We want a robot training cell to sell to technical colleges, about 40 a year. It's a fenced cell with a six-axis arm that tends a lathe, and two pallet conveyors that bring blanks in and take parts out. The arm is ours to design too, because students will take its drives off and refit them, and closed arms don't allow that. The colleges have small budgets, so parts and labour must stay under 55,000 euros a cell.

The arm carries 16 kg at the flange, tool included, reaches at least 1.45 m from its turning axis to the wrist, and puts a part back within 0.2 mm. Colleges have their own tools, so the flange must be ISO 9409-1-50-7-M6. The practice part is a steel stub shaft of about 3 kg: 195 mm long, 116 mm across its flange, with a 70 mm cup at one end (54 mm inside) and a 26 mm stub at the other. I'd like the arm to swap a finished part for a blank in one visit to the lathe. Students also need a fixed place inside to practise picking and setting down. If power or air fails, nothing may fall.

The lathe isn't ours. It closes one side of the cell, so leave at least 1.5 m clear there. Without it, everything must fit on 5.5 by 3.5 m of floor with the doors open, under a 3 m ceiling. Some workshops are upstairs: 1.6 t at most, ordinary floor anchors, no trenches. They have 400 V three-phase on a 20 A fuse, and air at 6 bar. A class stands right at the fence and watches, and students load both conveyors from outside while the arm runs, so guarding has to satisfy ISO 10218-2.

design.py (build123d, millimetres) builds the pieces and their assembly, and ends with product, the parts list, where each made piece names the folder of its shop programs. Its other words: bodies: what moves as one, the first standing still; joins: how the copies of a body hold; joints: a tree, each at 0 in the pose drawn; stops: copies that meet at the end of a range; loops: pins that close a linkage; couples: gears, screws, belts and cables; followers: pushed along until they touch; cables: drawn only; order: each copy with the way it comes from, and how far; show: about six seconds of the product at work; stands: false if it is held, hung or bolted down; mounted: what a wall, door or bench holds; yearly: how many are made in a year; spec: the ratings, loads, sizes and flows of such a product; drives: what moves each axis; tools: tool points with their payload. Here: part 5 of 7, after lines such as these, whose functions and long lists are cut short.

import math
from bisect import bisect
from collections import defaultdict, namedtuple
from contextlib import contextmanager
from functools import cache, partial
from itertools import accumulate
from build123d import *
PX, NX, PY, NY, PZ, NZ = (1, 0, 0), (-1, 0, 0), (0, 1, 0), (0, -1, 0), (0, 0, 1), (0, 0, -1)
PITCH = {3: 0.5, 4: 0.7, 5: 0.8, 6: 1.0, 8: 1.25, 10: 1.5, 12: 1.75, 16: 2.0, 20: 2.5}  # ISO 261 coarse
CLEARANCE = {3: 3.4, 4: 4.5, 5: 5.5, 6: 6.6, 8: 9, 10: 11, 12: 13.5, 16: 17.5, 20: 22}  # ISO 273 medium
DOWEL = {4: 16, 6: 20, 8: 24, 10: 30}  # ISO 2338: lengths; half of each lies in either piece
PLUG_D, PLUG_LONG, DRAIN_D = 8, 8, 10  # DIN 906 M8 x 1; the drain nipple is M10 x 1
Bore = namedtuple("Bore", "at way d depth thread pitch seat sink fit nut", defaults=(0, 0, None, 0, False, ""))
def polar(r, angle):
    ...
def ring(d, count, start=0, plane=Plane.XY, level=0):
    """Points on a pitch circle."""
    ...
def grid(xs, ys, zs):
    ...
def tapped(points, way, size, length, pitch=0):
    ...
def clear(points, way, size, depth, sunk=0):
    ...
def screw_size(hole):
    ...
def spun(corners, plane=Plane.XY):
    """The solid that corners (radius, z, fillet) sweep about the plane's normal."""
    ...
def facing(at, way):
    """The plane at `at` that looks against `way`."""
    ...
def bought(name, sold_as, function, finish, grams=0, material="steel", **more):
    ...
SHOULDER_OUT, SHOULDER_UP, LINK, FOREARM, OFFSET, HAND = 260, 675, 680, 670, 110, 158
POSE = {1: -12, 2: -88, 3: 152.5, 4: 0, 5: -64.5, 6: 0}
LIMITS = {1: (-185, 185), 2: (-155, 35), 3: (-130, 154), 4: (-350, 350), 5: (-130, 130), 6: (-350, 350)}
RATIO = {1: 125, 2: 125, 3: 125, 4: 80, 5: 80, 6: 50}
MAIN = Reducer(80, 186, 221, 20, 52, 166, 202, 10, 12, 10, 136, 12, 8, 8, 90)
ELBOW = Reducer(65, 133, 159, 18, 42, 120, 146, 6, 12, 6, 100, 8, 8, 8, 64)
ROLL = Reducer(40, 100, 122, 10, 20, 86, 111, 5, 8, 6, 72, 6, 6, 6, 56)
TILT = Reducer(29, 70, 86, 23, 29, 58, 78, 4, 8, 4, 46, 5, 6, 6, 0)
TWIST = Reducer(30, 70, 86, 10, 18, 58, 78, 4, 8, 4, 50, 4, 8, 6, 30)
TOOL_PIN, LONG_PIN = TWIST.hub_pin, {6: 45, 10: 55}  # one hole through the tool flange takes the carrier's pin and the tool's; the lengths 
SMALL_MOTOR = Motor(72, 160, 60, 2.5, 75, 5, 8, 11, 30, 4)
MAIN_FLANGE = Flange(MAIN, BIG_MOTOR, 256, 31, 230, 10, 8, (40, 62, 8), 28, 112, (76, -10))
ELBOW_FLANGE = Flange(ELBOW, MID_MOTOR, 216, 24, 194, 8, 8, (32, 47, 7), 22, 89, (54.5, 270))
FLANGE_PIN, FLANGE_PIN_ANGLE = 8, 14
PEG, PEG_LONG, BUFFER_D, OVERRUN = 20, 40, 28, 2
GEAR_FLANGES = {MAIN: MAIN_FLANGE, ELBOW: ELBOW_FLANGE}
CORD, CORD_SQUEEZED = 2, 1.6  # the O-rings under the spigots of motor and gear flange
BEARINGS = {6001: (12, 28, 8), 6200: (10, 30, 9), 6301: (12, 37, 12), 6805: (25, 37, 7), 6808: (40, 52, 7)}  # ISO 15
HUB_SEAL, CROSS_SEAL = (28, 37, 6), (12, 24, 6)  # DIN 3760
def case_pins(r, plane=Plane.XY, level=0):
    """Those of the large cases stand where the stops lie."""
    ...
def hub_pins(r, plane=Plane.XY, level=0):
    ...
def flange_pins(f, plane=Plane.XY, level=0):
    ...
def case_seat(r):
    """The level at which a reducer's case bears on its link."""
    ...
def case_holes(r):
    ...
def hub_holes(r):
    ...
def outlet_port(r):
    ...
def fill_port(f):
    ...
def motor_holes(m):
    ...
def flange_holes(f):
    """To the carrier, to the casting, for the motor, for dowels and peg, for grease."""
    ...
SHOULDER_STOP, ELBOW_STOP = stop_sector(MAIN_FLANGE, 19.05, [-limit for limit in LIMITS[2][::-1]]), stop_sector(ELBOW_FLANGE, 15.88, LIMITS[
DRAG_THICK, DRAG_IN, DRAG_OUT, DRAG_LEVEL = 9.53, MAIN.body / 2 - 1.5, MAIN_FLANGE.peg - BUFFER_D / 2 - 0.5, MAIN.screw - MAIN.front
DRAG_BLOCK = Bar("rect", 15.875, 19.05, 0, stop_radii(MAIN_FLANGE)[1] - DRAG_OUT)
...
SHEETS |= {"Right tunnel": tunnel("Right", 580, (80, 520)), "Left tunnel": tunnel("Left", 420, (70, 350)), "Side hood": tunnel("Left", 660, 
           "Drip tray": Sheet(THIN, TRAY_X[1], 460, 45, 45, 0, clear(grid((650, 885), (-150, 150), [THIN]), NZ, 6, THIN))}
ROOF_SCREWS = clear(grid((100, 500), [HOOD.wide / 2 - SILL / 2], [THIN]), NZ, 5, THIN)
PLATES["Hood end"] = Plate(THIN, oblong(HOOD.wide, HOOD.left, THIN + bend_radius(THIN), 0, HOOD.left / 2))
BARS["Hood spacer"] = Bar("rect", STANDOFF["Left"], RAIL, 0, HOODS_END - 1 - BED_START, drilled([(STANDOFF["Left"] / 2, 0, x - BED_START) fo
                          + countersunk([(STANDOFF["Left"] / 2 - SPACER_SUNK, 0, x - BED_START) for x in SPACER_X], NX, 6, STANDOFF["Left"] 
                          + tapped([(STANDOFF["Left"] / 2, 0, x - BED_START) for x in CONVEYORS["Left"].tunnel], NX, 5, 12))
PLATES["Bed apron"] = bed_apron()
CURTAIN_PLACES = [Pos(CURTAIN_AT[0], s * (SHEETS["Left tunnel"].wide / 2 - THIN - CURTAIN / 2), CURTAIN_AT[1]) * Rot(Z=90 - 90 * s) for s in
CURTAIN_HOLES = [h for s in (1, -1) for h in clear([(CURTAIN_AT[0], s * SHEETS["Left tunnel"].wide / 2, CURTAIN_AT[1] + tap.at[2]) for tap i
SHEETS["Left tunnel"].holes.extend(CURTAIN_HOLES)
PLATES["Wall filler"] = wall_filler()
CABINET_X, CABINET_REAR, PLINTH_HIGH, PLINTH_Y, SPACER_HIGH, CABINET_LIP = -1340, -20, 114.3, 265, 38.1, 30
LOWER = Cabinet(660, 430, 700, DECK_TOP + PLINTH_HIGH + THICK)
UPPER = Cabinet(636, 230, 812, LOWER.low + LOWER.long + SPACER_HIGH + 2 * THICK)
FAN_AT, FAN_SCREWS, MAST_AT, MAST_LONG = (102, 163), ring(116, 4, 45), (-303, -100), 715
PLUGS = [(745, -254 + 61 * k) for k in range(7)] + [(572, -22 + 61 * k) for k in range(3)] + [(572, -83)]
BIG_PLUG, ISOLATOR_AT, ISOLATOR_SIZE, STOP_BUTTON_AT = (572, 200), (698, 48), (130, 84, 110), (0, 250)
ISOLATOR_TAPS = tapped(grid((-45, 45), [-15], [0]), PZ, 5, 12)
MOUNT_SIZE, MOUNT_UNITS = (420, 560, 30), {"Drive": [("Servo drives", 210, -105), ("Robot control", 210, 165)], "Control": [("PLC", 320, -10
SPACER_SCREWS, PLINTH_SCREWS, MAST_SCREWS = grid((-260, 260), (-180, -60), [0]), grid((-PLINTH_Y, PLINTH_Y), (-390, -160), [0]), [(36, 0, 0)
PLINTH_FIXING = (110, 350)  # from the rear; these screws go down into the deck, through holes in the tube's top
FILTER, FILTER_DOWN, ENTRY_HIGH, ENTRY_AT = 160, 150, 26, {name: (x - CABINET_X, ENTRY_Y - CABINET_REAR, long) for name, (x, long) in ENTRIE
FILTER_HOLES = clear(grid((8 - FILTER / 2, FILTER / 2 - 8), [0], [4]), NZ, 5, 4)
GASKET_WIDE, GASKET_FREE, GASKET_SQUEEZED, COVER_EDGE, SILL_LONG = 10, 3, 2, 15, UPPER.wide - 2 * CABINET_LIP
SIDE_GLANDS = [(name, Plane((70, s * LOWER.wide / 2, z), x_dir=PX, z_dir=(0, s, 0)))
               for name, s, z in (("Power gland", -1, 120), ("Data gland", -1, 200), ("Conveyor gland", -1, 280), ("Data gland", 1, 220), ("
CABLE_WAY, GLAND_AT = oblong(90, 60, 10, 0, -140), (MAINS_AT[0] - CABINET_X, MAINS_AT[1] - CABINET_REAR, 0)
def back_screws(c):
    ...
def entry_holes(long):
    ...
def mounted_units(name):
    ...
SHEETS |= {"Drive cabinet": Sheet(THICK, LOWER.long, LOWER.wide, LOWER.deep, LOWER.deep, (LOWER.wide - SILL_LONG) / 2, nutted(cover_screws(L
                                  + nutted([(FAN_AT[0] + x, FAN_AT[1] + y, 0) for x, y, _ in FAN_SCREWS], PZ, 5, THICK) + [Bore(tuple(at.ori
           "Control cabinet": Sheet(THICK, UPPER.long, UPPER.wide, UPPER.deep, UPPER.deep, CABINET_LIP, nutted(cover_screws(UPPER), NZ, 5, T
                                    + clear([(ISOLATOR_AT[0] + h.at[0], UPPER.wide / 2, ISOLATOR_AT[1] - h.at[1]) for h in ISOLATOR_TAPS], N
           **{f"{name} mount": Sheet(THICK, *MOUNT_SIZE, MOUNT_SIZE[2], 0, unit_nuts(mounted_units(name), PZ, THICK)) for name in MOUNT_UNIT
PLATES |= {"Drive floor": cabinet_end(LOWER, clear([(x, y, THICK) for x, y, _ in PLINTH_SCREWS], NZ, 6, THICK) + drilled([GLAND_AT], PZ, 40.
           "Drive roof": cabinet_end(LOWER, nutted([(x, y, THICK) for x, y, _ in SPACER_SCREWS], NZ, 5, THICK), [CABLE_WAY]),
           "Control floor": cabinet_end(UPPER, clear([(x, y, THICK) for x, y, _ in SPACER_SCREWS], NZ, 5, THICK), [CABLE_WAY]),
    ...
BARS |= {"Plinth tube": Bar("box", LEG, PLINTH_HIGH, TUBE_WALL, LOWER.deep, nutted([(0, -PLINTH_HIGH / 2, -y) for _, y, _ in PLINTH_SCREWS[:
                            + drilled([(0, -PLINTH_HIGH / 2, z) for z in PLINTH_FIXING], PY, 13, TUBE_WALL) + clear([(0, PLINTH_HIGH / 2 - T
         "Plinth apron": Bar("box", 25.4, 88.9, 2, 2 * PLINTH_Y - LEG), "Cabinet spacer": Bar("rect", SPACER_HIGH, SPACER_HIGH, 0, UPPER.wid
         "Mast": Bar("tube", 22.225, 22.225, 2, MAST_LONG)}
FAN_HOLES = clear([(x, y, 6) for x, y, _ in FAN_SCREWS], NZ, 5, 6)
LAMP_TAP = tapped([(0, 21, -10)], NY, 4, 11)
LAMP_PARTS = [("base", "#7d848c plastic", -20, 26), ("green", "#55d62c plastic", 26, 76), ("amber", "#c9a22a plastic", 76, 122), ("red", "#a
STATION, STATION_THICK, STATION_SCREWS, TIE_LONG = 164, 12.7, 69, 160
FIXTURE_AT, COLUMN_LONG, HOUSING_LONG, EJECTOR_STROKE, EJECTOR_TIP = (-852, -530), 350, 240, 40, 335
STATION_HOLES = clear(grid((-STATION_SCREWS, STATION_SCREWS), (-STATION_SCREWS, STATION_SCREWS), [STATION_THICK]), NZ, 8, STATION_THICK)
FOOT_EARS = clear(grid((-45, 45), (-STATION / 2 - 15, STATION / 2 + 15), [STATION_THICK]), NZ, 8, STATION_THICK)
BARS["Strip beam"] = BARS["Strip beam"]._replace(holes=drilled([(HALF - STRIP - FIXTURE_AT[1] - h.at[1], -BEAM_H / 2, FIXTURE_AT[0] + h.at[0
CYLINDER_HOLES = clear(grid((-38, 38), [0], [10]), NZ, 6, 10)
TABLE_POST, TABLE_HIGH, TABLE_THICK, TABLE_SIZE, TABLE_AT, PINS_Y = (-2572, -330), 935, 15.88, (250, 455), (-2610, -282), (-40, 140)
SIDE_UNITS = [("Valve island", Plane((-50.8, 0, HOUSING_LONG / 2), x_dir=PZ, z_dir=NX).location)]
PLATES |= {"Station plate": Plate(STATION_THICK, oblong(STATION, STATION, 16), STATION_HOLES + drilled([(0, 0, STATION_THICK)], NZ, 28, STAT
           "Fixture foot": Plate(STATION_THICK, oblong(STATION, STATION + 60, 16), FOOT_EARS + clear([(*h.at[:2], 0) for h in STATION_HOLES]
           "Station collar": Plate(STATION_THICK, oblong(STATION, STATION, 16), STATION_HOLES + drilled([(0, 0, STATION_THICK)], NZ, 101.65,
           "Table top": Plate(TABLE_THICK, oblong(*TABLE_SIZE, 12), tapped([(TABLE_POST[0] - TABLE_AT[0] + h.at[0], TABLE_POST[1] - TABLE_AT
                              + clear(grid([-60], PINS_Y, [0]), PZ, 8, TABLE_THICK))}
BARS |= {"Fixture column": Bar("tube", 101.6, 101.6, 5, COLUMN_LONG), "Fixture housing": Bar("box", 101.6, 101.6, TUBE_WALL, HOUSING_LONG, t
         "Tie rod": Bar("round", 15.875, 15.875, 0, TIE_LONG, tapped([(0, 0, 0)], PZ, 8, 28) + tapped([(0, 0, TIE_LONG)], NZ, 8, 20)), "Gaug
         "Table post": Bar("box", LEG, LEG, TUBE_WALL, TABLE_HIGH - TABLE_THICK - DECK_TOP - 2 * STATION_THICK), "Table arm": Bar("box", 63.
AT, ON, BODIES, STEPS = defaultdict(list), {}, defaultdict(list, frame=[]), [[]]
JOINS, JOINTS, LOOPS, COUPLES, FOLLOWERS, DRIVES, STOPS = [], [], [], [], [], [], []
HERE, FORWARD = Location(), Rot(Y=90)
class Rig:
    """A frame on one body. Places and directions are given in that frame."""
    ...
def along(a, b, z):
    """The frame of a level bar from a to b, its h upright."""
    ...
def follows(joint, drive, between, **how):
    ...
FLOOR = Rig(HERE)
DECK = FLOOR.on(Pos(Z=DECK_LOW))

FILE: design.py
def from_below(points, size, long):
    """Screws up through the deck, while the platform still stands on trestles."""
    holes = clear([(*p[:2], 0) for p in points], PZ, size, DECK_THICK)
    DECK_HOLES.extend(holes)
    DECK.screws(holes, long)


def onto_deck(rig, holes=STATION_HOLES, long=30):
    """Screws down into the deck."""
    size = screw_size(holes[0])
    DECK_HOLES.extend(tapped([(*rig.point(*h.at)[:2], DECK_THICK) for h in holes], NZ, size, DECK_THICK + 2 * PITCH[size]))
    rig.screws(holes, long)


def lay_platform():
    with FLOOR.aside("platform", PZ, 200):
        deck, beams = DECK.put("Deck"), {}
        DECK.put("Robot pad", Pos(*ROBOT_AT, -PAD_THICK), NZ, 40, (deck, "weld"))
        DECK.put("Earth stud", Pos(*EARTH_AT, DECK_THICK), PZ, 20, (deck, "weld"))
        for name, a, b, _ in [*BEAMS, ("Side skirt", (-BARS["Side skirt"].w / 2, 0), (-BARS["Side skirt"].w / 2, -STRIP), 0)]:
            beams[name] = DECK.put(name, along(a, b, -BEAM_H / 2), NZ, 120, (deck, "weld"))
        for plate, beam, x, y, angle in FEET:
            DECK.put(plate, Pos(x, y, -BEAM_H - FOOT_PLATE) * Rot(Z=angle), NZ, 30, (beams[beam], "weld"))
        for k, p in enumerate(STUDS):
            FLOOR.put("Lock nut M16", Pos(*p, DECK_LOW - BEAM_H), PZ, 130, also=k > 0)
        for k, p in enumerate(STUDS):
            FLOOR.put("Levelling foot", Pos(*p), NZ, 90, also=k > 0)
        lay_deck_posts()
    for k, p in enumerate(STUDS):
        FLOOR.put("Hole plug", Pos(*p, DECK_TOP), PZ, 16, (deck, "snap"), k > 0)
    return deck


# ---- the arm
BASE = FLOOR.on(Pos(*ROBOT_AT, DECK_TOP))
COLUMN = BASE.on(Rot(Z=POSE[1]), "column")
UPPER_ARM = COLUMN.on(Pos(SHOULDER_OUT, 0, SHOULDER_UP) * Rot(Y=POSE[2]), "link arm")
ARM = UPPER_ARM.on(Pos(LINK, 0, 0) * Rot(Y=POSE[3]), "arm")
WRIST = ARM.on(Pos(FOREARM, 0, OFFSET) * Rot(X=POSE[4]), "wrist")
PALM = WRIST.on(Rot(Y=POSE[5]), "hand")
TOOL = PALM.on(Pos(HAND, 0, 0) * Rot(X=POSE[6]) * FORWARD, "flange")
CHUCK = TOOL.on(Plane((-BLOCK_SIDE / 2 - RISER_HIGH, 0, RISER_AT), x_dir=PZ, z_dir=NX))
VALVES = ARM.on(Pos(*VALVE_CENTRE, ARM_TOP + BRACKET_HIGH))


def axis(n, parent, child, way, motor, rated, peak, speed, **more):
    Rig(child.place, parent.body).joint(f"axis {n}", child.body, way, range=[limit - POSE[n] for limit in LIMITS[n]])
    DRIVES.append({"joint": f"axis {n}", "by": motor, "rated": rated, "peak": peak, "speed": speed, "brake": True, **more})


def put_motor(rig, size, rotor):
    """The motor's case on the rig's body, and its rotor on its own."""
    case = rig.put(f"{size} motor case")
    for what in ("brake", "resolver"):
        rig.put(f"{size} motor {what}", also=True)
    return [case, rotor.put(f"{size} motor rotor", also=True)]


def put_reducer(size, r, case, carrier, link, way, travel, long, input_rig):
    """A wrist reducer, onto two dowels in its link."""
    case.dowels(r.pin, case_pins(r, level=case_seat(r)), way, link)
    copies = [case.put(f"{size} reducer case", HERE, way, travel), carrier.put(f"{size} reducer carrier", also=True), input_rig.put(f"{size} reducer input", also=True)]
    case.screws(case_holes(r), long)
    return copies


def put_stopped_reducer(n, size, r, case, carrier, link, long, name, stop, stop_long, turns=(0,)):
    """The reducer of a main axis, with a stop under some of its screws at each of `turns`; a pin under a stop runs on into it.
    The pins are pressed into the case, which so takes the stops' load; their diamond ends clock it in the casting."""
    seats = [case.on(Pos(Z=-r.front) * Rot(Z=turn)) for turn in turns]
    under = lambda p: any(math.dist(case.point(*p[:2], 0), seat.point(*h.at[:2], r.front)) < 1 for seat in seats for h in stop.holes)
    with case.aside(f"reducer {n}", PZ, 100):
        copies = [case.put(f"{size} reducer case"), carrier.put(f"{size} reducer carrier", also=True)]
        for p in case_pins(r, level=-r.back):
            case.diamond(r.pin, (LONG_PIN if r is MAIN or under(p) else DOWEL)[r.pin], Plane(p, x_dir=(*p[:2], 0), z_dir=NZ), copies[0])
        case.put("Tube fitting" if n == 1 else "Grease plug", facing(outlet_port(r)[0].at, PZ), NZ, PLUG_LONG + 3)
    case.screws([h for k, h in enumerate(case_holes(r)) if not under(h.at) and (n > 1 or k in BASE_SCREWS)], long)
    stops = []
    for seat in seats:
        stops.append(seat.put(name, HERE, PZ, 30))
        seat.screws([h for h in stop.holes if h.seat], stop_long, "DIN7984" if n == 1 else "ISO4762")
    carrier.put(f"{size} flange O ring", Pos(Z=-3 - CORD_SQUEEZED / 2), PZ, 20)
    carrier.put("Port O ring", Pos(*polar(*GEAR_FLANGES[r].fill), -CORD_SQUEEZED / 2), PZ, 20)
    return copies, stops


def put_plugs(rig, holes):
    for h in holes:
        rig.put("Grease plug", facing(h.at, h.way).offset(-1), tuple(-Vector(h.way)), PLUG_LONG + 3)


def put_gear_flange(rig, f, size, name, link, long):
    """Returns the rubber ring on its peg."""
    rig.dowels(FLANGE_PIN, flange_pins(f, level=f.thick), NZ, link)
    flange = rig.put(name, HERE, NZ, 150)
    rig.put(f"{size} lip seal", Pos(Z=-3), NZ, 30, (flange, "press"))
    rig.screws(flange_holes(f)[1], long)
    rig.dowels(f.reducer.hub_pin, hub_pins(f.reducer), NZ, flange)
    peg = rig.pin(PEG, PEG_LONG, Pos(f.peg, 0, f.thick - 0.5 - PEG_LONG), NZ, flange, hard=True)
    return rig.put("Buffer ring", Pos(f.peg, 0), NZ, 12, (peg, "press"))


def put_drive(n, rig, f, size, motor_size, geared, hub_long, motor_long):
    """Screws a gear flange to its carrier, and sets the motor with its input gear on it."""
    rig.screws(flange_holes(f)[0], hub_long)
    put_plugs(rig, fill_port(f)[:1])
    rig.put(f"{size} motor O ring", Pos(Z=f.thick - f.motor.spigot_long - CORD_SQUEEZED / 2), PZ, 330)
    face, rotor = rig.on(Pos(Z=f.thick) * Rot(Y=180)), f"rotor {n}"
    with rig.aside(f"motor {n}", PZ, 480):
        motor = put_motor(face, motor_size, face.on(body=rotor))
        gear = rig.on(Rot(Z=180), rotor).put(f"{size} reducer input", HERE, NZ, 60, (motor[1], "press"))
    face.screws(motor_holes(f.motor), motor_long)
    rig.joint(rotor, rotor)
    follows(rotor, f"axis {n}", [gear, geared], ratio=RATIO[n], unit=True)
    return motor


def lay_main_axes(deck):
    for p in DECK_PINS:
        BASE.diamond(FOOT_PIN, DOWEL[FOOT_PIN], Plane((*p, 0), x_dir=(*p, 0), z_dir=PZ), deck)
    base = BASE.put("Base", HERE, PZ, 60)
    BASE.screws(clear([(*h.at[:2], BASE_FOOT_HIGH) for h in FOOT_HOLES], NZ, 20, BASE_FOOT_HIGH), 60, washers=True)
    one, two, three = COLUMN.on(AXIS_1), COLUMN.on(AXIS_2), ARM.on(AXIS_3)
    BASE.put("Drain nipple", facing(BASE_DRAIN[0].at, BASE_DRAIN[0].way), PY, 24)
    gear_1, stops = put_stopped_reducer(1, "Main", MAIN, BASE.on(AXIS_1), one, base, 50, "Base stop", BASE_STOP, 50, (0, 90))
    drag = BASE.on(AXIS_1.offset(DRAG_LEVEL), "drag ring")
    with drag.aside("drag ring", PZ, 30):
        drag_ring = drag.put("Drag ring")
        drag_block = drag.put("Drag block", along((-DRAG_OUT, 0), (-DRAG_OUT - 1, 0), DRAG_THICK - DRAG_BLOCK.h / 2), NX, 20, (drag_ring, "weld"))
    Rig(drag.place).joint(drag.body, drag.body, range=[-DRAG_SWING, DRAG_SWING])
    STOPS.extend({"joint": drag.body, "at": s * DRAG_SWING, "between": [drag_block, stop]} for s, stop in zip((-1, 1), stops))
    with COLUMN.aside("column", PZ, 120):
        column = COLUMN.put("Column")
        buffers = [put_gear_flange(rig, MAIN_FLANGE, "Main", "Gear flange", column, 40) for rig in (one, two)]
    FOLLOWERS.append({"joint": drag.body, "between": [drag_block, buffers[0]], "pushed": True})
    axis(1, BASE, COLUMN, PZ, put_drive(1, one, MAIN_FLANGE, "Main", "Big", gear_1[1], 40, 30), 950, 2800, 156)
    with COLUMN.aside("link arm", NY, 200):
        link = UPPER_ARM.put("Link arm")
        gear_2, _ = put_stopped_reducer(2, "Main", MAIN, UPPER_ARM.on(AXIS_3), two, link, 50, "Shoulder stop", SHOULDER_STOP, 60)
        gear_3, _ = put_stopped_reducer(3, "Elbow", ELBOW, UPPER_ARM.on(Pos(LINK, 0, 0) * AXIS_3.location), three, link, 35, "Elbow stop", ELBOW_STOP, 45)
    axis(2, COLUMN, UPPER_ARM, PY, put_drive(2, two, MAIN_FLANGE, "Main", "Big", gear_2[0], 40, 30), 950, 2800, 156)
    with ARM.aside("arm", PY, 60):
        housing = ARM.put("Arm housing")
        put_gear_flange(three, ELBOW_FLANGE, "Elbow", "Elbow flange", housing, 30)
    axis(3, UPPER_ARM, ARM, PY, put_drive(3, three, ELBOW_FLANGE, "Elbow", "Mid", gear_3[1], 30, 20), 410, 1000, 156)
    return housing


def put_cross_shaft(rig, turning, sleeve):
    """Two bearings and the shaft go into the sleeve from its inner end; z runs outward.
    A tube backs the inner rings through the seal's empty seat while the shaft is pressed in. The seal follows, over a thimble that covers the flat."""
    rings = [rig.bearing(6001, CROSS_BEARINGS[1], NZ, 40, sleeve, turning.body)]
    turning.put("Bearing spacer", HERE, NZ, 40)
    rings.append(rig.bearing(6001, CROSS_BEARINGS[0], NZ, 20, sleeve, turning.body))
    shaft = turning.put("Cross shaft", HERE, NZ, 60)
    JOINS.extend([inner, shaft, "press"] for inner in rings)
    rig.put("Cross lip seal", Pos(Z=SLEEVE_END - CROSS_SEAL[2]), PZ, 30, (sleeve, "press"))
    rig.joint(turning.body, turning.body)
    return shaft


def lay_wrist(housing):
    line, centre = ARM.on(AXIS_4), WRIST.on(FORWARD)
    roll, tilt = line.on(body="roll tube"), line.on(body="tilt tube")
    twist = ARM.on(Plane((0, 0, OFFSET), x_dir=NY, z_dir=PX), "twist shaft")
    # the tubes and reducer 4
    with line.aside("roll tube", PZ, 620):
        roll_tube = roll.put("Roll tube")
        roll.put("Needle bush", Pos(Z=PULLEY_AT[4]), NZ, 20, (roll_tube, "press"))
    line.bearing(6808, BULKHEAD, NZ, 60, housing, roll.body, roll_tube)
    roll_pulley = roll.put("Roll pulley", Pos(Z=PULLEY_AT[4]), NZ, 40, (roll_tube, "press"))
    seam = ARM.on(Pos(SEAM, 0, OFFSET) * FORWARD)
    hub_rig = centre.on(Pos(Z=FORK_REAR))
    gear_4 = put_reducer("Roll", ROLL, seam, hub_rig, housing, PZ, 50, 20, roll.on(Pos(Z=SEAM)))
    JOINS.append([gear_4[2], roll_tube, "press"])
    tilt_tube = tilt.put("Tilt tube", HERE, PZ, 600)
    tilt_pulley = tilt.put("Tilt pulley", Pos(Z=PULLEY_AT[5]), NZ, 30, (tilt_tube, "press"))
    with hub_rig.aside("wrist hub", PZ, 60):
        hub = hub_rig.put("Wrist hub")
        hub_rig.dowels(ROLL.hub_pin, hub_pins(ROLL), NZ, hub)
        hub_rig.dowels(6, [(*p, HUB_LONG) for p in FORK_PINS], PZ, hub)
    hub_rig.screws(HUB_HOLES, 25)
    hub_rig.bearing(6805, HUB_BEARING, PZ, 50, hub, tilt.body, tilt_tube)
    tilt.put("Tube spacer", HERE, PZ, 40)
    hub_rig.put("Hub lip seal", Pos(Z=HUB_FLOOR - HUB_SEAL[2]), PZ, 40, (hub, "press"))
    hub_rig.put("Main flange O ring", Pos(Z=HUB_FLOOR + CORD_SQUEEZED / 2), PZ, 30)
    tube_gear = tilt.put("Tube mitre gear", Pos(Z=FOREARM + CROSS_X[5]) * Rot(X=180), PZ, 30, (tilt_tube, "press"))
    with twist.aside("twist shaft", PZ, 640):
        twist_shaft = twist.put("Twist shaft")
        coupling = twist.put("Twist coupling", HERE, NZ, 30, (twist_shaft, "press"))
        twist.pin(4, 16, Plane((-8, 0, CROSS_PIN_AT), z_dir=PX), PX, twist_shaft)
    tilt.put("Steady bush", Pos(Z=STEADY_AT), PZ, 100, (tilt_tube, "press"))
    shaft_gear = twist.put("Small mitre gear", Pos(Z=FOREARM + CROSS_X[6]) * Rot(X=180), PZ, 70, (twist_shaft, "press"))
    twist.put("Tip spacer", Pos(Z=FOREARM + TIP_MOUTH), PZ, 50)
    # the fork with its cross shafts, built aside; its four long screws go in from the gap, before the hand
    cross = {n: centre.on(cheek(s, 0)).on(Pos(CROSS_X[n], 0)) for n, s in CHEEKS.items()}
    big, small = (cross[n].on(Rot(Z=180 + 180 / gear[1]), body) for n, gear, body in ((5, BIG_BEVEL, "tilt cross shaft"), (6, SMALL_BEVEL, "twist cross shaft")))
    inner, hand_rig = PALM.on(Plane((0, 0, 0), x_dir=NY, z_dir=PX), "hand shaft"), PALM.on(FORWARD)
    knuckle = hand_rig.on(Plane((0, 0, 0), x_dir=PX, z_dir=NY))
    knuckle_rotor = hand_rig.on(cheek(-1, 0).location * Rot(Z=180 / SMALL_BEVEL[1]), "knuckle shaft")
    with centre.aside("wrist", PZ, 140):
        fork = centre.put("Wrist fork")
        centre.bearing(6200, TIP_MOUTH, NZ, 140, fork, twist.body, twist_shaft)
        retainer = centre.on(Pos(Z=TIP_MOUTH - RETAINER_THICK))
        retainer.put("Bearing retainer", HERE, NZ, 140)
        retainer.screws(RETAINER.holes, 12)
        big_gear = big.put("Big mitre gear", path=[[6 * v for v in WRIST.way(NY)], [100 * v for v in WRIST.way(NX)]])
        with big.aside("tilt cross shaft", PZ, 60):
            tilt_cross = put_cross_shaft(cross[5], big, cross[5].put("Bearing sleeve"))
        JOINS.append([big_gear, tilt_cross, "press"])
        with small.aside("twist cross shaft", PZ, 60):
            twist_cross = put_cross_shaft(cross[6], small, cross[6].put("Bearing sleeve"))
            small_gear = small.put("Small mitre gear", HERE, NZ, 20, (twist_cross, "press"))
        for rig in cross.values():
            rig.screws(SLEEVE_HOLES, 12, "ISO10642")
        put_plugs(centre, FORK_PLUGS)
        pads = [centre.put("Buffer pad", Pos(s * PAD_X, 0, GAP_ROOT) * Rot(X=180), PZ, 10, (fork, "glue"), s > 0) for s in (-1, 1)]
    centre.screws(FORK_BOLTS, 130)
    twist.screws(clear([(0, 0, FOREARM + TIP_SEAT)], NZ, 6, 1), 16, washers=True)
    centre.put("Sealing cap", Pos(Z=GAP_ROOT), PZ, 10, (fork, "press"))
    with hand_rig.aside("hand", PZ, 160):
        hand = hand_rig.put("Hand")
        with inner.aside("hand shaft", PZ, 120):
            hand_shaft = inner.put("Hand shaft")
            hand_rig.bearing(6301, HAND_BEARING, NZ, 30, hand, inner.body, hand_shaft)
            hand_gear = inner.put("Small mitre gear", HERE, NZ, 20, (hand_shaft, "press"))
        gear_6 = put_reducer("Twist", TWIST, hand_rig.on(Pos(Z=TWIST_FACE)), TOOL.on(Pos(Z=-FLANGE_THICK)), hand, PZ, 40, 16, inner.on(Pos(Z=TWIST_FACE)))
        JOINS.append([gear_6[2], hand_shaft, "press"])
        with TOOL.aside("tool flange", PZ, 20):
            flange = TOOL.put("Tool flange", Pos(Z=-FLANGE_THICK))
            TOOL.diamond(TOOL_PIN, DOWEL[TOOL_PIN], Plane((TOOL_RING / 2, 0, -FLANGE_THICK), x_dir=PX, z_dir=NZ), flange)
        TOOL.on(Pos(Z=-FLANGE_THICK)).screws(TOOL_FLANGE_SCREWS, 20)
        put_plugs(hand_rig, HAND_PLUGS)
    face = Plane((0, TILT_FACE, 0), x_dir=PX, z_dir=NY)
    PALM.on(face).dowels(TILT.hub_pin, hub_pins(TILT), NZ, hand)
    gear_5 = put_reducer("Tilt", TILT, WRIST.on(face), PALM.on(face), fork, NZ, 40, 16, WRIST.on(face, "tilt input"))
    PALM.on(face).screws(hub_holes(TILT), 35)
    # The knuckle's bearing is pressed onto the bare sleeve, up to its collar; a drift that bears on the outer ring and the collar then sets the whole into fork and hand.
    with knuckle.aside("knuckle shaft", PZ, 60):
        sleeve = knuckle.put("Knuckle sleeve")
        centre.on(cheek(-1, 0)).bearing(6808, FORK_HALF - BEARINGS[6808][2], NZ, 40, fork, PALM.body, sleeve)
        knuckle_shaft = put_cross_shaft(knuckle, knuckle_rotor, sleeve)
        knuckle_gear = knuckle_rotor.put("Small mitre gear", HERE, NZ, 20, (knuckle_shaft, "press"))
    knuckle.put("Knuckle screw", Plane((SLEEVE_D / 2 - KNUCKLE_SLOT + 25, 0, KNUCKLE_SCREW_AT), z_dir=PX), PX, 30)
    pulleys = [rig.put("Cross pulley" if "cross" in rig.body else "Wrist pulley", Pos(Z=BELT_AT), PZ, 20, (shaft, "press")) for rig, shaft in (
        (centre.on(cheek(1, 0), "tilt input"), gear_5[2]), (big, tilt_cross), (knuckle_rotor, knuckle_shaft), (small, twist_cross))]
    belts = []
    for (n, s), name in zip(CHEEKS.items(), ("Tilt", "Twist")):
        # An endless belt is hooked over its flanged pulley and slid onto the plain one
        cover = centre.on(cheek(s, FORK_HALF))
        belts.append(cover.put(f"{name} belt", Pos(Z=BELT_AT - FORK_HALF), in_place="wound"))
        roller = cover.on(Pos(*roller_at(n)))
        roller.put("Roller bush", HERE, PY, 20)
        roller.on(body=f"{name.lower()} roller").put("Tension roller", also=True)
        roller.screws(ROLLER_HOLE, 25, "ISO10642")
        roller.joint(f"{name.lower()} roller", f"{name.lower()} roller")
        cover.sleeves(COVER_HOLES, cover.put("Wrist cover", HERE, PZ, 30))
        cover.screws(COVER_HOLES, 20)
    # The outer motors stand inward on their slides while their belts are laid on through the open middle; motor 6 then closes it.
    motors = {}
    for n, y in WRIST_MOTORS.items():
        face = line.on(Pos(0, y, MOTOR_FACE))
        if n == 6:
            line.dowels(6, [(x, y, ARM_REAR) for x, y, _ in PLATE_PINS], NZ, housing, piloted=False)
            face.put("Motor plate", HERE, NZ, 40)
            face.screws(PLATE_HOLES, 25)
            with face.aside("motor 6", NZ, 60):
                motors[n] = put_motor(face, "Small", twist.on(Pos(Z=MOTOR_FACE)))
            face.screws(motor_holes(SMALL_MOTOR), 20)
            continue
        rotor, slide = face.on(body=f"rotor {n}"), face.on(Rot(Z=180 * (y < 0)))
        with face.aside(f"motor {n}", NZ, 60):
            motors[n] = put_motor(face, "Small", rotor)
            slide.put("Motor slide", HERE, PZ, 40)
            face.screws(motor_holes(SMALL_MOTOR), 20)
            pulley_copy = rotor.put(MOTOR_PULLEYS[n], HERE, PZ, 30, (motors[n][1], "press"))
        motor_belt = line.put("Motor belt", Pos(Z=PULLEY_AT[n]) * Rot(Z=math.copysign(90, y)), in_place="wound")
        slide.screws(clear(SLIDE_SCREWS, PZ, 6, PLATE_THICK), 25, washers=True)
        face.joint(rotor.body, rotor.body)
        follows(rotor.body, {4: "roll tube", 5: "tilt tube"}[n], [pulley_copy, {4: roll_pulley, 5: tilt_pulley}[n]], belt=motor_belt)
    JOINS.append([coupling, motors[6][1], "press"])  # a keyed transition fit that is pushed together by hand
    STOPS.extend({"joint": "axis 5", "at": limit - POSE[5], "between": [hand, pad]} for limit, pad in zip(LIMITS[5], pads))
    axis(4, ARM, WRIST, PX, motors[4], 72, 190, 330)
    axis(5, WRIST, PALM, PY, motors[5], 66, 150, 330, **{"with": "axis 4"})
    axis(6, PALM, TOOL, PZ, motors[6], 40, 100, 615, **{"with": "axis 4"})
    line.joint("roll tube", "roll tube")
    for name in ("tilt tube", "twist shaft"):
        WRIST.joint(name, name, NX)
    WRIST.joint("tilt input", "tilt input", PY)
    PALM.joint("hand shaft", "hand shaft", PX)
    follows("roll tube", "axis 4", [gear_4[2], gear_4[1]], ratio=-RATIO[4], unit=True)
    follows("tilt input", "axis 5", [gear_5[2], gear_5[1]], ratio=-RATIO[5], unit=True)
    follows("tilt cross shaft", "tilt input", [pulleys[1], pulleys[0]], belt=belts[0])
    follows("tilt tube", "tilt cross shaft", [tube_gear, big_gear], ratio=-1)
    follows("hand shaft", "axis 6", [gear_6[2], gear_6[1]], ratio=-RATIO[6], unit=True)
    follows("knuckle shaft", "hand shaft", [knuckle_gear, hand_gear], ratio=-1)
    follows("twist cross shaft", "knuckle shaft", [pulleys[3], pulleys[2]], belt=belts[1])
    follows("twist shaft", "twist cross shaft", [shaft_gear, small_gear], ratio=-1)


def put_jaws(rig, name, places, way, travel, screws, long, newtons, held=None):
    """A bought gripper with its jaws and their fingers; they shut to the end of their slots, or short of that on what is held."""
    case, stroke = rig.put(name, HERE, way, travel), JAW_STROKE - OVERTRAVEL * bool(held)
    jaws = [rig.on(at, f"{name.lower()} jaw {k + 1}") for k, at in enumerate(places)]
    copies = [j.put(f"{name} jaw", also=True) for j in jaws]
    rig.screws(screws, long)
    for j, copy in zip(jaws, copies):
        finger = j.on(Pos(BARS[f"{name} finger"].w / 2, 0, JAW_PROUD))
        tip = finger.put(f"{name} finger", HERE, PZ, 20)
        finger.screws(BARS[f"{name} finger"].holes, 35)
        Rig(j.place, rig.body).joint(j.body, j.body, PX, "slide", range=[0, stroke])
        STOPS.extend({"joint": j.body, "at": end, "between": pair} for end, pair in ((0, [tip, held] if held else [copy, case]), (stroke, [copy, case])))
        if j is not jaws[0]:
            follows(j.body, jaws[0].body, [copy, copies[0]], ratio=1, unit=True)
    DRIVES.append({"joint": jaws[0].body, "by": [case, copies[0]], "rated": newtons, "peak": newtons, "speed": 80, "brake": False})
    return case

def lay_tool():
    with TOOL.aside("tool block", PZ, 30):
        tool_block = TOOL.put("Tool block")
        TOOL.diamond(TOOL_PIN, DOWEL[TOOL_PIN], Plane((TOOL_RING / 2, 0, DOWEL[TOOL_PIN] / 2 - TOOL_PIN_OUT), x_dir=PX, z_dir=NZ), tool_block)
    TOOL.screws(BLOCK_SCREWS, 80)
    for name, way in (("Holding valve", NY), ("Gripper valve", PY)):
        TOOL.put(name, Plane((0, way[1] * BLOCK_SIDE / 2, VALVE_AT), z_dir=way), way, 20)
    TOOL.on(Pos(Z=BLOCK_LONG)).dowels(6, GRIPPER_PINS, PZ, tool_block, piloted=False)
    put_jaws(TOOL.on(Pos(Z=BLOCK_LONG)), "Gripper", GRIPPER_JAWS, PZ, 20, GRIPPER_HOLES, 45, 660)
    riser = CHUCK.on(Pos(Z=-RISER_HIGH))
    riser.dowels(6, RISER_PINS, PZ, tool_block, piloted=False)
    riser_copy = riser.put("Chuck riser", HERE, PZ, 20)
    riser.screws(RISER_CLEAR, 30)
    CHUCK.dowels(6, ring(CHUCK_RING, 2, 90), PZ, riser_copy, piloted=False)
    chuck_copy = put_jaws(CHUCK, "Chuck", CHUCK_JAWS, PZ, 20, CHUCK_HOLES, 130, 1800, "Workpiece-1")
    CHUCK.put("Workpiece", Pos(Z=CHUCK_HIGH), PZ, 55, (chuck_copy, "rests"))  # it stands on the chuck's face, and the three fingers clamp it


def put_units(rig, units):
    for name, at in units:
        rig.on(at).put(name, HERE, PZ, UNITS[name].high + 40)
        rig.on(at).screws(unit_holes(UNITS[name]), 12)


def put_grommets(sheet, table=SHEETS):
    for h in table[sheet.rsplit("-", 1)[0]].holes:
        if h.d == 30:
            ON[sheet].put("Grommet 30", Plane(h.at, z_dir=h.way), tuple(-Vector(h.way)), 12, (sheet, "snap"))


JUNCTION = BASE.on(Plane((BOX_X, 0, BOX_Z), x_dir=PZ, z_dir=NX))


def tapping_screw():
    with BuildPart() as part:
        add(spun([(0, -9.5), (0.3, -9.5), (1.45, -7.2), (1.45, 0), (2.75, 0), (2.75, 1.4), (1.8, 2.4), (0, 2.4)]))
    return part.part


bought("Board screw", "TAPPING 2.9x9.5", tapping_screw, "zinc steel")


def put_inserts(rig, points, held_by):
    for k, p in enumerate(points):
        rig.put("Insert M4", Pos(*p), PZ, 10, (held_by, "press"), k > 0)


def put_fitting(rig, d):
    rig.put(f"Hose fitting {d}", HERE, PZ, FITTING_DEEP + 4)
    rig.screws(fitting_holes(d), 12)


def put_clamp(rig, name):
    """The hose is laid into the saddle, and the cap screwed down on it."""
    stand = rig.put(name, HERE, PZ, 20)
    rig.sleeves(CLAMP_HOLES, stand)
    rig.screws(CLAMP_HOLES, 20)
    if name in CLAMPS:
        d, cap, at = CLAMPS[name]
        joint = rig.on(at)
        put_inserts(joint, [h.at[:2] for h in cap_holes(d)], stand)
        joint.sleeves(cap_holes(d), joint.put(cap, HERE, PZ, 20))
        joint.screws(cap_holes(d), 20)


def lay_dress():
    with JUNCTION.aside("junction box", PZ, 40):
        box = JUNCTION.put("Junction box")
        JUNCTION.sleeves(BOX_HOLES, box)
        for name, p in zip(("Base socket", "Air coupling"), SOCKETS):
            put_stud_part(JUNCTION, name, p, BOX_WALL)
        board, power = JUNCTION.on(Pos(BOARD_X, 0, BOARD_SEAT) * Rot(X=180)), JUNCTION.on(POWER_SOCKET)
        board.put("Resolver board", HERE, PZ, 100)
        for k, (x, y, _) in enumerate(BOARD_POINTS):
            board.put("Board screw", Pos(x, y, 1.6), PZ, 15, also=k > 0)
        put_inserts(power, POWER_SCREWS, box)
        power.put("Power socket", HERE, PZ, 20)
        power.screws(POWER_HOLES, 12)
    JUNCTION.screws(BOX_HOLES, 80)
    harness_box, outlet = COLUMN.put("Harness box", HARNESS_PLANE, NY, 20), COLUMN.on(HARNESS_PLANE.offset(HARNESS_SIZE[2]))
    COLUMN.on(HARNESS_PLANE).sleeves(HARNESS_HOLES, harness_box)
    COLUMN.on(HARNESS_PLANE).screws(HARNESS_HOLES, 80)
    put_inserts(outlet, fitting_points(HOSE), harness_box)
    put_fitting(outlet, HOSE)
    for port in LINK_PORTS:
        put_fitting(UPPER_ARM.on(port), THIN_HOSE)
    for rig, name, planes in ((COLUMN, "Column hose post", [SKIRT_POST]), (COLUMN, "Small hose clamp", [BARREL_PAD]), (UPPER_ARM, "Hose clamp", LINK_PADS),
                              (ARM, "Small hose clamp", ARM_CLAMPS[:1]), (ARM, "Hose clamp", ARM_CLAMPS[1:]), (ARM, "Arm hose post", ARM_POSTS)):
        for plane in planes:
            put_clamp(rig.on(plane), name)
    for x in BRACKETS_X:
        ARM.put("Valve bracket", Pos(x, 0, ARM_TOP), PZ, 20)
    tray, hood = VALVES.on(Rot(Z=90) * Pos(-TRAY_LONG / 2, 0)), VALVES.on(Pos(-VALVE_BOX[0] / 2, 0, VALVE_BOX[2]) * Rot(X=180))
    put_grommets(tray.put("Valve tray", HERE, PZ, 20))
    tray.screws(TRAY_HOLES, 80)
    put_fitting(tray.on(TRAY_INLET), THIN_HOSE)
    put_clamp(tray.on(TRAY_POST), "Column hose post")
    put_units(tray, TRAY_UNITS)
    tray.put("Hose anchor", Pos(*ANCHOR_AT, THICK), PZ, 20)
    tray.on(Pos(*ANCHOR_AT, THICK)).screws(ANCHOR_HOLES, 12)
    with hood.aside("valve hood", NZ, 90):
        put_grommets(hood.put("Valve hood", HERE, NZ, 20))
        put_stud_part(hood, "Silencer", SILENCER_AT, THICK)
    hood.screws(clear(HOOD_SCREWS, PZ, 5, THICK), 10, "ISO7380")
    put_units(hood, HOOD_UNITS)


# ---- cabinets, fixture and table
def cabinet_rig(c):
    return FLOOR.on(Plane((CABINET_X, CABINET_REAR - c.deep, c.low), x_dir=PZ, z_dir=PY))


def put_stud_part(rig, name, at, t):
    """A part on an M20 stud through a sheet; its z points away from the sheet."""
    rig.on(at).put(name, HERE, PZ, 20)
    rig.on(at).put("Thin nut", Pos(Z=-t - 10), NZ, 13)


def put_gland(rig, name):
    """Through a cabinet's wall; z points outward."""
    rig.put(name, HERE, PZ, 16)
    rig.put("Gland nut M40", Pos(Z=-THICK - 5), NZ, 60)


def lay_cabinets():
    rear = FLOOR.on(Pos(CABINET_X, CABINET_REAR))
    with FLOOR.aside("plinth", PZ, 20):
        apron = rear.put("Plinth apron", along((LEG / 2 - PLINTH_Y, 14 - LOWER.deep), (PLINTH_Y, 14 - LOWER.deep), DECK_TOP + PLINTH_HIGH / 2))
        for s in (-1, 1):
            rear.put("Plinth tube", along((s * PLINTH_Y, 0), (s * PLINTH_Y, -1), DECK_TOP + PLINTH_HIGH / 2), (s, 0, 0), 20, (apron, "weld"))
    onto_deck(rear, [Bore((x, -z, DECK_TOP + PLINTH_HIGH), NZ, CLEARANCE[6], PLINTH_HIGH, seat=(13, PLINTH_HIGH - TUBE_WALL)) for x in (-PLINTH_Y, PLINTH_Y) for z in PLINTH_FIXING], 16)
    for name, c, mount_at in (("Drive", LOWER, 230), ("Control", UPPER, 50)):
        rig, mount = cabinet_rig(c), cabinet_rig(c).on(Pos(mount_at, 0, THICK + MOUNT_SIZE[2]) * Rot(X=180))
        if c is UPPER:
            for k, y in enumerate(y for _, y, _ in SPACER_SCREWS[:2]):
                rear.put("Cabinet spacer", along((-c.wide / 2, y), (0, y), c.low - THICK - SPACER_HIGH / 2), PZ, 20, also=k > 0)
        with FLOOR.aside(f"{name.lower()} cabinet", PZ, 20):
            shell = rig.put(f"{name} cabinet")
            mount.put(f"{name} mount", HERE, NZ, c.deep, (shell, "weld"))
            floor = rear.put(f"{name} floor", Pos(Z=c.low - THICK), NZ, 20, (shell, "weld"))
            roof = rear.put(f"{name} roof", Pos(Z=c.low + c.long), PZ, 20, (shell, "weld"))
            for x, end in ((COVER_EDGE, floor), (c.long - COVER_EDGE, roof)):
                rig.put("Cabinet sill", Pos(x, 0, c.deep - THICK), PZ, 20, (end, "weld"))
            if c is LOWER:
                rear.put("Earth stud", Pos(-120, -70, c.low), PZ, CABINET_LIP + 5, (floor, "weld"))
                put_gland(rear.on(Pos(*GLAND_AT[:2], c.low - THICK) * Rot(X=180)), "Power gland")
        rear.on(Pos(Z=c.low - THICK)).screws(PLATES[f"{name} floor"].holes[:4], 16 if c is LOWER else 55, spare=CABINET_LIP + 5)
        if c is LOWER:
            front = rig.on(Pos(*FAN_AT) * Rot(X=180))
            front.put("Fan", HERE, PZ, 50)
            front.screws(FAN_HOLES, 12)
            for part_name, at in SIDE_GLANDS:
                put_gland(rig.on(at), part_name)
        else:
            rear.put("Cable duct", Pos(Z=c.low), PZ, 50, (floor, "rests"))
            MAST.put("Grommet 16", Rot(X=180), PZ, 20, (roof, "snap"))
            for entry, (x, y, long) in ENTRY_AT.items():
                frame = rear.on(Pos(x, y, c.low + c.long + THICK))
                frame.put(entry, HERE, PZ, 20)
                frame.screws(entry_holes(long), 12)
            for part_name, p in [("Plug", p) for p in PLUGS] + [("Big plug", BIG_PLUG)]:
                put_stud_part(rig, part_name, Pos(*p) * Rot(X=180), THICK)
            side = rig.on(Plane((ISOLATOR_AT[0], c.wide / 2, ISOLATOR_AT[1]), x_dir=PX, z_dir=PY))
            side.put("Isolator", HERE, PZ, 20)
            side.screws(clear([(*h.at[:2], -THICK) for h in ISOLATOR_TAPS], PZ, 5, THICK), 12, spare=CABINET_LIP + 5)
        put_units(mount, mounted_units(name))
        rig.put(f"{name} gasket", Pos(Z=c.deep), PZ, 20, (shell, "glue"))
        back = rig.on(Pos(Z=c.deep + GASKET_SQUEEZED))
        with back.aside(f"{name.lower()} back", PZ, 40):
            back.put("Earth stud", Pos(120, -200) * Rot(X=180), NZ, 20, (back.put(f"{name} back", HERE, PZ, 20), "weld"))
            vent = back.on(Pos(c.long - FILTER_DOWN, 0, THICK))
            vent.put("Exit filter", HERE, PZ, 20)
            vent.screws(FILTER_HOLES, 12)
            if c is UPPER:
                put_stud_part(back, "Stop button", Pos(*PLATES["Control back"].holes[-1].at), THICK)
        back.screws(back_screws(c), 10, "ISO7380")
    with MAST.aside("mast", PZ, 20):
        flange = MAST.put("Mast flange")
        socket_copy = MAST.put("Mast socket", Pos(Z=BED), PZ, 20, (flange, "weld"))
        MAST.put("Mast", Pos(Z=BED), PZ, 100, (socket_copy, "weld"))
        for k, (what, *_) in enumerate(LAMP_PARTS):
            MAST.put(f"Lamp {what}", Pos(Z=BED + MAST_LONG), PZ, 30, also=k > 0)
        MAST.screws(clear([(0, BARS["Mast"].w / 2 + 12, BED + MAST_LONG + LAMP_TAP[0].at[2])], NY, 4, 1), 12)  # its tip clamps the mast
    MAST.screws(PLATES["Mast flange"].holes[:3], 12)


MAST = FLOOR.on(Pos(CABINET_X + MAST_AT[0], CABINET_REAR - UPPER.deep / 2 + MAST_AT[1], UPPER.low + UPPER.long + THICK))
FIXTURE = FLOOR.on(Pos(*FIXTURE_AT, DECK_TOP))


def lay_stations():
    t, corners = STATION_THICK, [h.at[:2] for h in STATION_HOLES]
    up = clear([(*p, 0) for p in corners], PZ, 8, t)
    collar, top = FIXTURE.on(Pos(Z=t + TIE_LONG)), FIXTURE.on(Pos(Z=t + COLUMN_LONG))
    middle = top.on(Pos(Z=t + TIE_LONG))
    head = middle.on(Pos(Z=t + HOUSING_LONG))
    with FIXTURE.aside("fixture stand", PZ, 20):
        foot = FIXTURE.put("Fixture foot")
        column = FIXTURE.put("Fixture column", Pos(Z=t), PZ, 20, (foot, "weld"))
        collar.put("Station collar", HERE, PZ, 200, (column, "weld"))
        top.put("Station plate", HERE, PZ, 20, (column, "weld"))
        for p in corners:
            FIXTURE.put("Tie rod", Pos(*p, t), (*p, 0), 50)
        collar.screws(STATION_HOLES, 30)
        FIXTURE.screws(PLATES["Fixture foot"].holes[len(FOOT_EARS):], 30)
    onto_deck(FIXTURE, FOOT_EARS)
    seat = top.on(Pos(Z=t))
    ejector_copies = [seat.put("Ejector barrel", HERE, PZ, 20), seat.on(body="ejector").put("Ejector rod", also=True)]
    seat.screws(CYLINDER_HOLES, 20)
    for k, p in enumerate(corners):
        seat.put("Tie rod", Pos(*p), PZ, 20, also=k > 0)
    top.screws(up, 30)
    with FIXTURE.aside("fixture head", PZ, 320):
        plate = middle.put("Station plate")
        housing = middle.put("Fixture housing", Pos(Z=t), PZ, 20, (plate, "weld"))
        plate = head.put("Station plate", HERE, PZ, 20, (housing, "weld"))
        head.put("Fixture nest", Pos(Z=t), PZ, 20, (plate, "weld"))
        for name, k in (("Gauge post", 1), ("Tie rod", 3)):
            head.put(name, Pos(*corners[k], t), PZ, 40)
            head.screws(up[k:k + 1], 30)
    middle.screws(STATION_HOLES, 30)
    put_units(middle.on(Pos(Z=t)), SIDE_UNITS)
    seat.joint("ejector", "ejector", PZ, "slide", range=[0, EJECTOR_STROKE])
    STOPS.extend({"joint": "ejector", "at": end, "between": ejector_copies[::-1]} for end in (0, EJECTOR_STROKE))
    DRIVES.append({"joint": "ejector", "by": ejector_copies, "rated": 1100, "peak": 1100, "speed": 200, "brake": False})
    table, top = FLOOR.on(Pos(*TABLE_POST, DECK_TOP)), FLOOR.on(Pos(*TABLE_AT, TABLE_HIGH - TABLE_THICK))
    with table.aside("table post", PZ, 20):
        foot = table.put("Station plate")
        post = table.put("Table post", Pos(Z=t), PZ, 20, (foot, "weld"))
        table.put("Table arm", along((-LEG / 2, 0), (-LEG, 0), 560), NX, 20, (post, "weld"))
        table.put("Station plate", Pos(Z=t + BARS["Table post"].long), PZ, 20, (post, "weld"))
    onto_deck(table)
    with top.aside("table top", PZ, 30):
        top.put("Table top")
        for k, h in enumerate(PLATES["Table top"].holes[4:]):
            top.put("Table pin", Pos(*h.at[:2], TABLE_THICK), PZ, 20, also=k > 0)
        top.screws(PLATES["Table top"].holes[4:], 30)
    table.on(Pos(Z=t + BARS["Table post"].long)).screws(up, 30, washers=True)


# ---- conveyors
def put_stand(rig, side, name, guarded):
    top, low = STAND_TOP[side], LOW_BAR_TOP[side]
    plates = [rig.put("Floor plate", Pos(0, s * LEG_Y), PZ, 20, also=s > 0) for s in (-1, 1)]
    with rig.aside(name, PZ, 20):
        bar = rig.put("Low bar", along((0, LEG / 2 - LEG_Y), (0, 0), low - LEG / 2) * Rot(Z=180))
        legs = [rig.put("Guard leg" if guarded and s < 0 else f"{side} leg", Pos(0, s * LEG_Y, LEG_LOW) * Rot(Z=90 + 90 * s), (0, s, 0), 20, (bar, "weld")) for s in (-1, 1)]
        cap = rig.put("Top bar", along((0, -LEG_Y - LEG / 2), (0, 0), top - BEAM_W / 2), PZ, 20)
        JOINS.extend([cap, leg, "weld"] for leg in legs)
        for s, plate in zip((-1, 1), plates):
            foot = rig.on(Pos(0, s * LEG_Y) * Rot(Z=90 + 90 * s))
            with foot.aside(f"{name} foot {s + 2}", NZ, 170):
                flat_bar = foot.put("Foot bar", Pos(Z=FOOT_LOW))
                foot.put("Leg insert", Pos(0, TUBE_WALL + (INSERT - LEG) / 2, FOOT_LOW + PLATES["Foot bar"].t), PZ, 20, (flat_bar, "weld"))
            foot.on(Pos(Z=LEG_LOW)).screws(BARS[f"{side} leg"].holes, 16)
            for k, x in enumerate((-JACK_X, JACK_X)):
                foot.put("Lock nut M12", Pos(x, 0, FOOT_LOW + PLATES["Foot bar"].t) * Rot(Z=30), PZ, 20, also=k > 0)
            JOINS.extend([bolt, plate, "rests"] for bolt in foot.screws(clear(grid((-JACK_X, JACK_X), [0], [FLOOR_PLATE - JACK_SEAT + 80]), NZ, 12, 1), 80, "ISO4017"))


def put_wheel(rig, rotor, level):
    under = rig.on(Pos(Z=level))
    under.put("Bearing unit", HERE, NZ, 20)
    inner = under.on(body=rotor).put("Bearing unit ring", also=True)
    under.screws(UNIT_HOLES, 20)
    shaft = rig.on(body=rotor).put("Wheel shaft", HERE, PZ, 110, (inner, "press"))
    rig.joint(rotor, rotor)
    return shaft, rig.on(body=rotor).put("Chain wheel", Pos(Z=CHAIN_LOW), PZ, 30, (shaft, "press"))


def put_guide(rig, name):
    for k, h in enumerate(PLATES[name].holes):
        rig.put("Bend spacer", Pos(*h.at[:2], -RAIL), PZ, 30, also=k > 0)
    rig.put(name, Pos(Z=-BEND_THICK), PZ, 30)


def put_stop(rig, name):
    """Returns its pawl."""
    copies = [rig.put("Pallet stop", HERE, PZ, 30), rig.on(body=name).put("Stop pawl", also=True)]
    rig.screws(STOP_HOLES, 20)
    rig.joint(name, name, PZ, "slide", range=[-PAWL_STROKE, 0])
    STOPS.extend({"joint": name, "at": end, "between": copies[::-1]} for end in (-PAWL_STROKE, 0))
    DRIVES.append({"joint": name, "by": copies, "rated": 40, "peak": 40, "speed": 100, "brake": False})
    return copies[1]

def lay_conveyor(side, c):
    ground, name = FLOOR.on(c.place), side.lower()
    rig = ground.on(Pos(Z=c.high))
    bed, case = rig.on(Pos(Z=BED_LOW)), rig.on(Pos(CASE_X[0], 0, BED_LOW - CASE_DEEP))
    for k, x in enumerate(c.stands):
        if side == "Right" and not k:
            post = ground.on(Pos(x, 0, DECK_TOP))
            with post.aside("deck post", PZ, 20):
                foot = post.put("Station plate")
                tube = post.put("Deck post", Pos(Z=STATION_THICK), PZ, 20, (foot, "weld"))
                ground.put("Short top bar", along((x, -BARS["Short top bar"].long / 2), (x, 0), STAND_TOP[side] - BEAM_W / 2), PZ, 20, (tube, "weld"))
            onto_deck(post)
        else:
            put_stand(ground.on(Pos(x, 0)), side, f"{name} stand {k + 1}", side == "Left" and k > 0)
    if side == "Right":
        halves = [FLOOR.on(Pos(TRAY_X[0] + k * TRAY_X[1], c.place.position.Y, LOW_BAR_TOP[side])) for k in (0, 1)]
        with FLOOR.aside("drip tray", PZ, 60):
            halves[1].put("Drip tray", HERE, PX, 20, (halves[0].put("Drip tray"), "weld"))
        for k, half in enumerate(halves):
            half.screws(SHEETS["Drip tray"].holes[2 * k:2 * k + 2], 16)
    with rig.aside(f"{name} conveyor", PZ, 30):
        bed.put(f"{side} bed")
        for s in (-1, 1):
            rig.put(f"{side} outer rail", along((BEND_LEG + 0.5, s * OUTER_Y), (100, s * OUTER_Y), -RAIL / 2) * Rot(Z=180), PZ, 30)
            rig.put(f"{side} wear strip", Pos(c.span * (s < 0), s * STRIP_Y, -RAIL) * Rot(Z=90 - 90 * s), PZ, 30)
            rig.put(f"{side} inner rail", along((100, s * INNER_Y), (200, s * INNER_Y), STRIP_TOP / 2) * Rot(Z=180), PZ, 30)
            rig.put(f"{side} bed beam", along((edge_ends(c)[0], s * BEAM_Y), (0, s * BEAM_Y), BED_LOW - MID) * Rot(Z=-90), NZ, 30)
            edge = rig.on(along((edge_ends(c)[0], s * BEAM_Y), (0, s * BEAM_Y), -RAIL / 2) * Rot(Z=180))
            edge.put(f"{side} edge rail", HERE, PY, 30)
            edge.screws([h for h in BARS[f"{side} edge rail"].holes if h.sink], 55, "ISO10642")
        ends, take_up = (rig, rig.on(Pos(c.span, 0) * Rot(Z=180))), bed.on(Pos(c.span, 0, -BED))
        for end in ends:
            put_guide(end, "Rail bend")
        for guide in ("Outer handover", "Inner handover") if side == "Right" else ():
            put_guide(rig.on(Pos(HANDOVER_X, 0)), guide)
        for holes, long in zip(BED_SCREWS[side], (16, 20, 20)):
            bed.screws(holes, long)
        take_up.put("Idler plate", HERE, NZ, 20)
        take_up.screws(PLATES["Idler plate"].holes[:len(BEND_SCREWS)], 30)
        (shaft, wheel), (_, idler) = put_wheel(rig, f"{name} wheel", BED_LOW), put_wheel(rig.on(Pos(c.span, 0)), f"{name} idler", BED_LOW - BED)
        chain_copy = rig.put(f"{side} chain", Pos(Z=CHAIN_LOW), in_place="threaded")
        for end in ends:
            end.put("Guard block", along((GUARD_SCREWS[0][0], -60), (GUARD_SCREWS[0][0], 0), GUARD_LIFT / 2 - RAIL) * Rot(Z=180), PZ, 30)
            end.put("Wheel guard", Pos(Z=GUARD_LIFT - RAIL), PZ, 20)
            end.on(Pos(Z=GUARD_LIFT - RAIL)).screws(PLATES["Wheel guard"].holes, 40, "ISO10642")
        stops = [put_stop(rig.on(Pos(x, STOP_Y, -RAIL)), f"{name} stop {k + 1}") for k, x in enumerate(c.stops)]
        pull = rig.on(Pos(c.span + PULL_BLOCK[0], 0, BED_LOW - PULL_BLOCK[1]))
        pull.put("Pull block", HERE, NZ, 20)
        pull.screws(BARS["Pull block"].holes[:2], 45)
        draw = BARS["Pull block"].holes[2]  # the nut on this bolt draws the idler back
        pull.put("Lock nut M8", facing(draw.at, draw.way), PX, 20)
        pull.screws([draw._replace(at=(draw.at[0] + 14, *draw.at[1:]))], 80, "ISO4017")
        rest = rig.on(Pos(REST_X, 0, TRANSFER_Z - REST_THICK))
        for k, p in enumerate(REST_SCREWS):
            rest.put("Rest hanger", Pos(*p[:2], REST_THICK), NZ, 20, also=k > 0)
        bed.screws(HANGER_SCREWS, 20)
        through = clear([(x, y, REST_THICK - 10) for x, y, _ in REST_SCREWS], PZ, 5, 10)
        rest.sleeves(through, rest.put("Chain rest", HERE, NZ, 20))
        rest.screws(through, 20)
        driven = rig.on(body=f"{name} wheel").put("Sprocket", Pos(Z=TRANSFER_Z), NZ, 30, (shaft, "press"))
        motor, cover = rig.on(Pos(GEARMOTOR_X, 0, GEARMOTOR_Z)), case.on(Plane((CASE_X[1] - CASE_X[0], 0, 0), x_dir=PY, z_dir=PX))
        with rig.aside(f"{name} drive", NZ, 110):
            shell = case.put("Drive case")
            case.put("Case end", Plane((0, 0, 0), x_dir=NY, z_dir=NX), NX, 20, (shell, "weld"))
            saddle = motor.on(Pos(Z=-THICK - SADDLE))
            saddle.put("Motor saddle", HERE, NZ, 20, (shell, "weld"))
            for x, y, _ in END_SCREWS:
                cover.put("Cover lug", Pos(x, y) * Rot(X=180), PZ, 40, (shell, "weld"))
            gearmotor_copies = [motor.put("Gearmotor", HERE, PZ, 220), motor.on(body=f"{name} motor").put("Gearmotor shaft", also=True)]
            saddle.screws(clear([h.at for h in GEARMOTOR_TAPS], PZ, 8, SADDLE), 30, washers=True)
            driver = rig.on(body=f"{name} motor").put("Limiter sprocket", Pos(GEARMOTOR_X, 0, TRANSFER_Z), PZ, 90, (gearmotor_copies[1], "press"))
        bed.screws(clear([(CASE_X[0] + x, y, BED) for x, y, _ in CASE_SCREWS], NZ, 5, BED), 12)
        transfer = rig.put("Transfer chain", Pos(Z=TRANSFER_Z), in_place="threaded")
        cover.put("Case cover", HERE, PZ, 220)
        cover.screws(PLATES["Case cover"].holes, 10, "ISO7380")
        if side == "Left":
            bed.put("Bed apron", Pos(Z=-THICK), NZ, 20)
            bed.on(Pos(Z=-THICK)).screws(PLATES["Bed apron"].holes, 10, "ISO7380")
    MEMBERS.extend((f"{side} bed beam", Plane(at), PROFILES[f"{side} bed beam"].long) for at in AT[f"{side} bed beam"])
    ground.screws(clear(grid(c.stands, (-BEAM_Y, BEAM_Y), [STAND_TOP[side] - TUBE_WALL]), PZ, 6, TUBE_WALL), 30)
    pallet = rig.on(Pos(c.pallet, -LANE, PALLET_LIFT), f"{name} pallet")
    with pallet.aside(f"{name} pallet", PZ, 40):
        plate = pallet.put("Pallet")
        shoes = [pallet.put("Pallet shoe", Pos(x, y, CHAIN_LOW + COVERED_HIGH + SHOE_HIGH - PALLET_LIFT), NZ, 30, also=x > 0) for x, y, _ in SHOES]
        for x, y, _ in SHOES:
            pallet.put("Lock nut M8", Pos(x, y, PALLET_THICK) * Rot(Z=30), PZ, 20, also=x > 0)
        nest = pallet.on(Pos(Z=PLATES["Pallet"].t))
        nest.sleeves(NEST_HOLES, nest.put("Pallet nest", HERE, PZ, 20))
        nest.screws(NEST_HOLES, 20)
    if STANDOFF[side]:
        y = BED_HALF + STANDOFF[side] / 2
        spacer = rig.on(along((BED_START, y), (0, y), -RAIL / 2) * Rot(Z=180))
        spacer.put("Hood spacer", HERE, PY, 30)
        spacer.screws([h for h in BARS["Hood spacer"].holes if h.sink], 55, "ISO10642")
    for tunnel_name, _, x in [t for t in TUNNELS if t[1] == side]:
        sheet = SHEETS[tunnel_name]
        hood = ground.on(Pos(x, (TUNNEL_WIDE - sheet.wide) / 2 + STANDOFF[side], TUNNEL_TOP[side]) * Rot(X=180))
        if x == TUNNELS[-1][2]:
            with hood.aside("rear hood", NZ, 330):
                hood.put("Hood end", Plane((sheet.long, 0, 0), x_dir=PY, z_dir=PX), PX, 20, (hood.put(tunnel_name), "weld"))
        elif tunnel_name == "Left tunnel":
            with hood.aside("left tunnel", NZ, 330):
                hood.put(tunnel_name)
                for at in CURTAIN_PLACES:
                    hood.put("Curtain bar", at, NX, 40)
                hood.screws(CURTAIN_HOLES, 10, "ISO7380")
        else:
            hood.put(tunnel_name, HERE, NZ, 330)
        hood.screws([h for h in sheet.holes if h not in CURTAIN_HOLES + ROOF_SCREWS], 10, "ISO7380")
    reach = (PALLET_SIDE + PAWL_D) / 2
    ends = [c.stops[0] + reach - c.pallet, c.stops[1] - reach - c.pallet]
    motor.joint(f"{name} motor", f"{name} motor")
    Rig(pallet.place).joint(pallet.body, pallet.body, PX, "slide", range=ends, lifts_off=True)
    STOPS.extend({"joint": pallet.body, "at": end, "between": [plate, stop]} for end, stop in zip(ends, stops))
    follows(f"{name} idler", f"{name} wheel", [idler, wheel], belt=chain_copy)
    follows(f"{name} motor", f"{name} wheel", [driver, driven], belt=transfer)
    DRIVES.append({"joint": f"{name} wheel", "by": gearmotor_copies, "rated": LIMITER_NM, "peak": LIMITER_NM, "speed": 96, "brake": False})
    # The chain carries the shoes by friction, and slips under them only until the stop's sensor has halted it. A pallet can go all round the loop;
    # its joint is the straight between the two stops
    follows(pallet.body, f"{name} wheel", [shoes[0], wheel], belt=chain_copy, ratio=round(math.radians(LANE), 3))


# ---- fence: each wall has a frame with x along it, y up and z out of the cell
BACK = FLOOR.on(Plane((0, -MID, 0), x_dir=NX, z_dir=PY))
RIGHT = FLOOR.on(Plane((-MID, 0, 0), x_dir=PY, z_dir=PX))
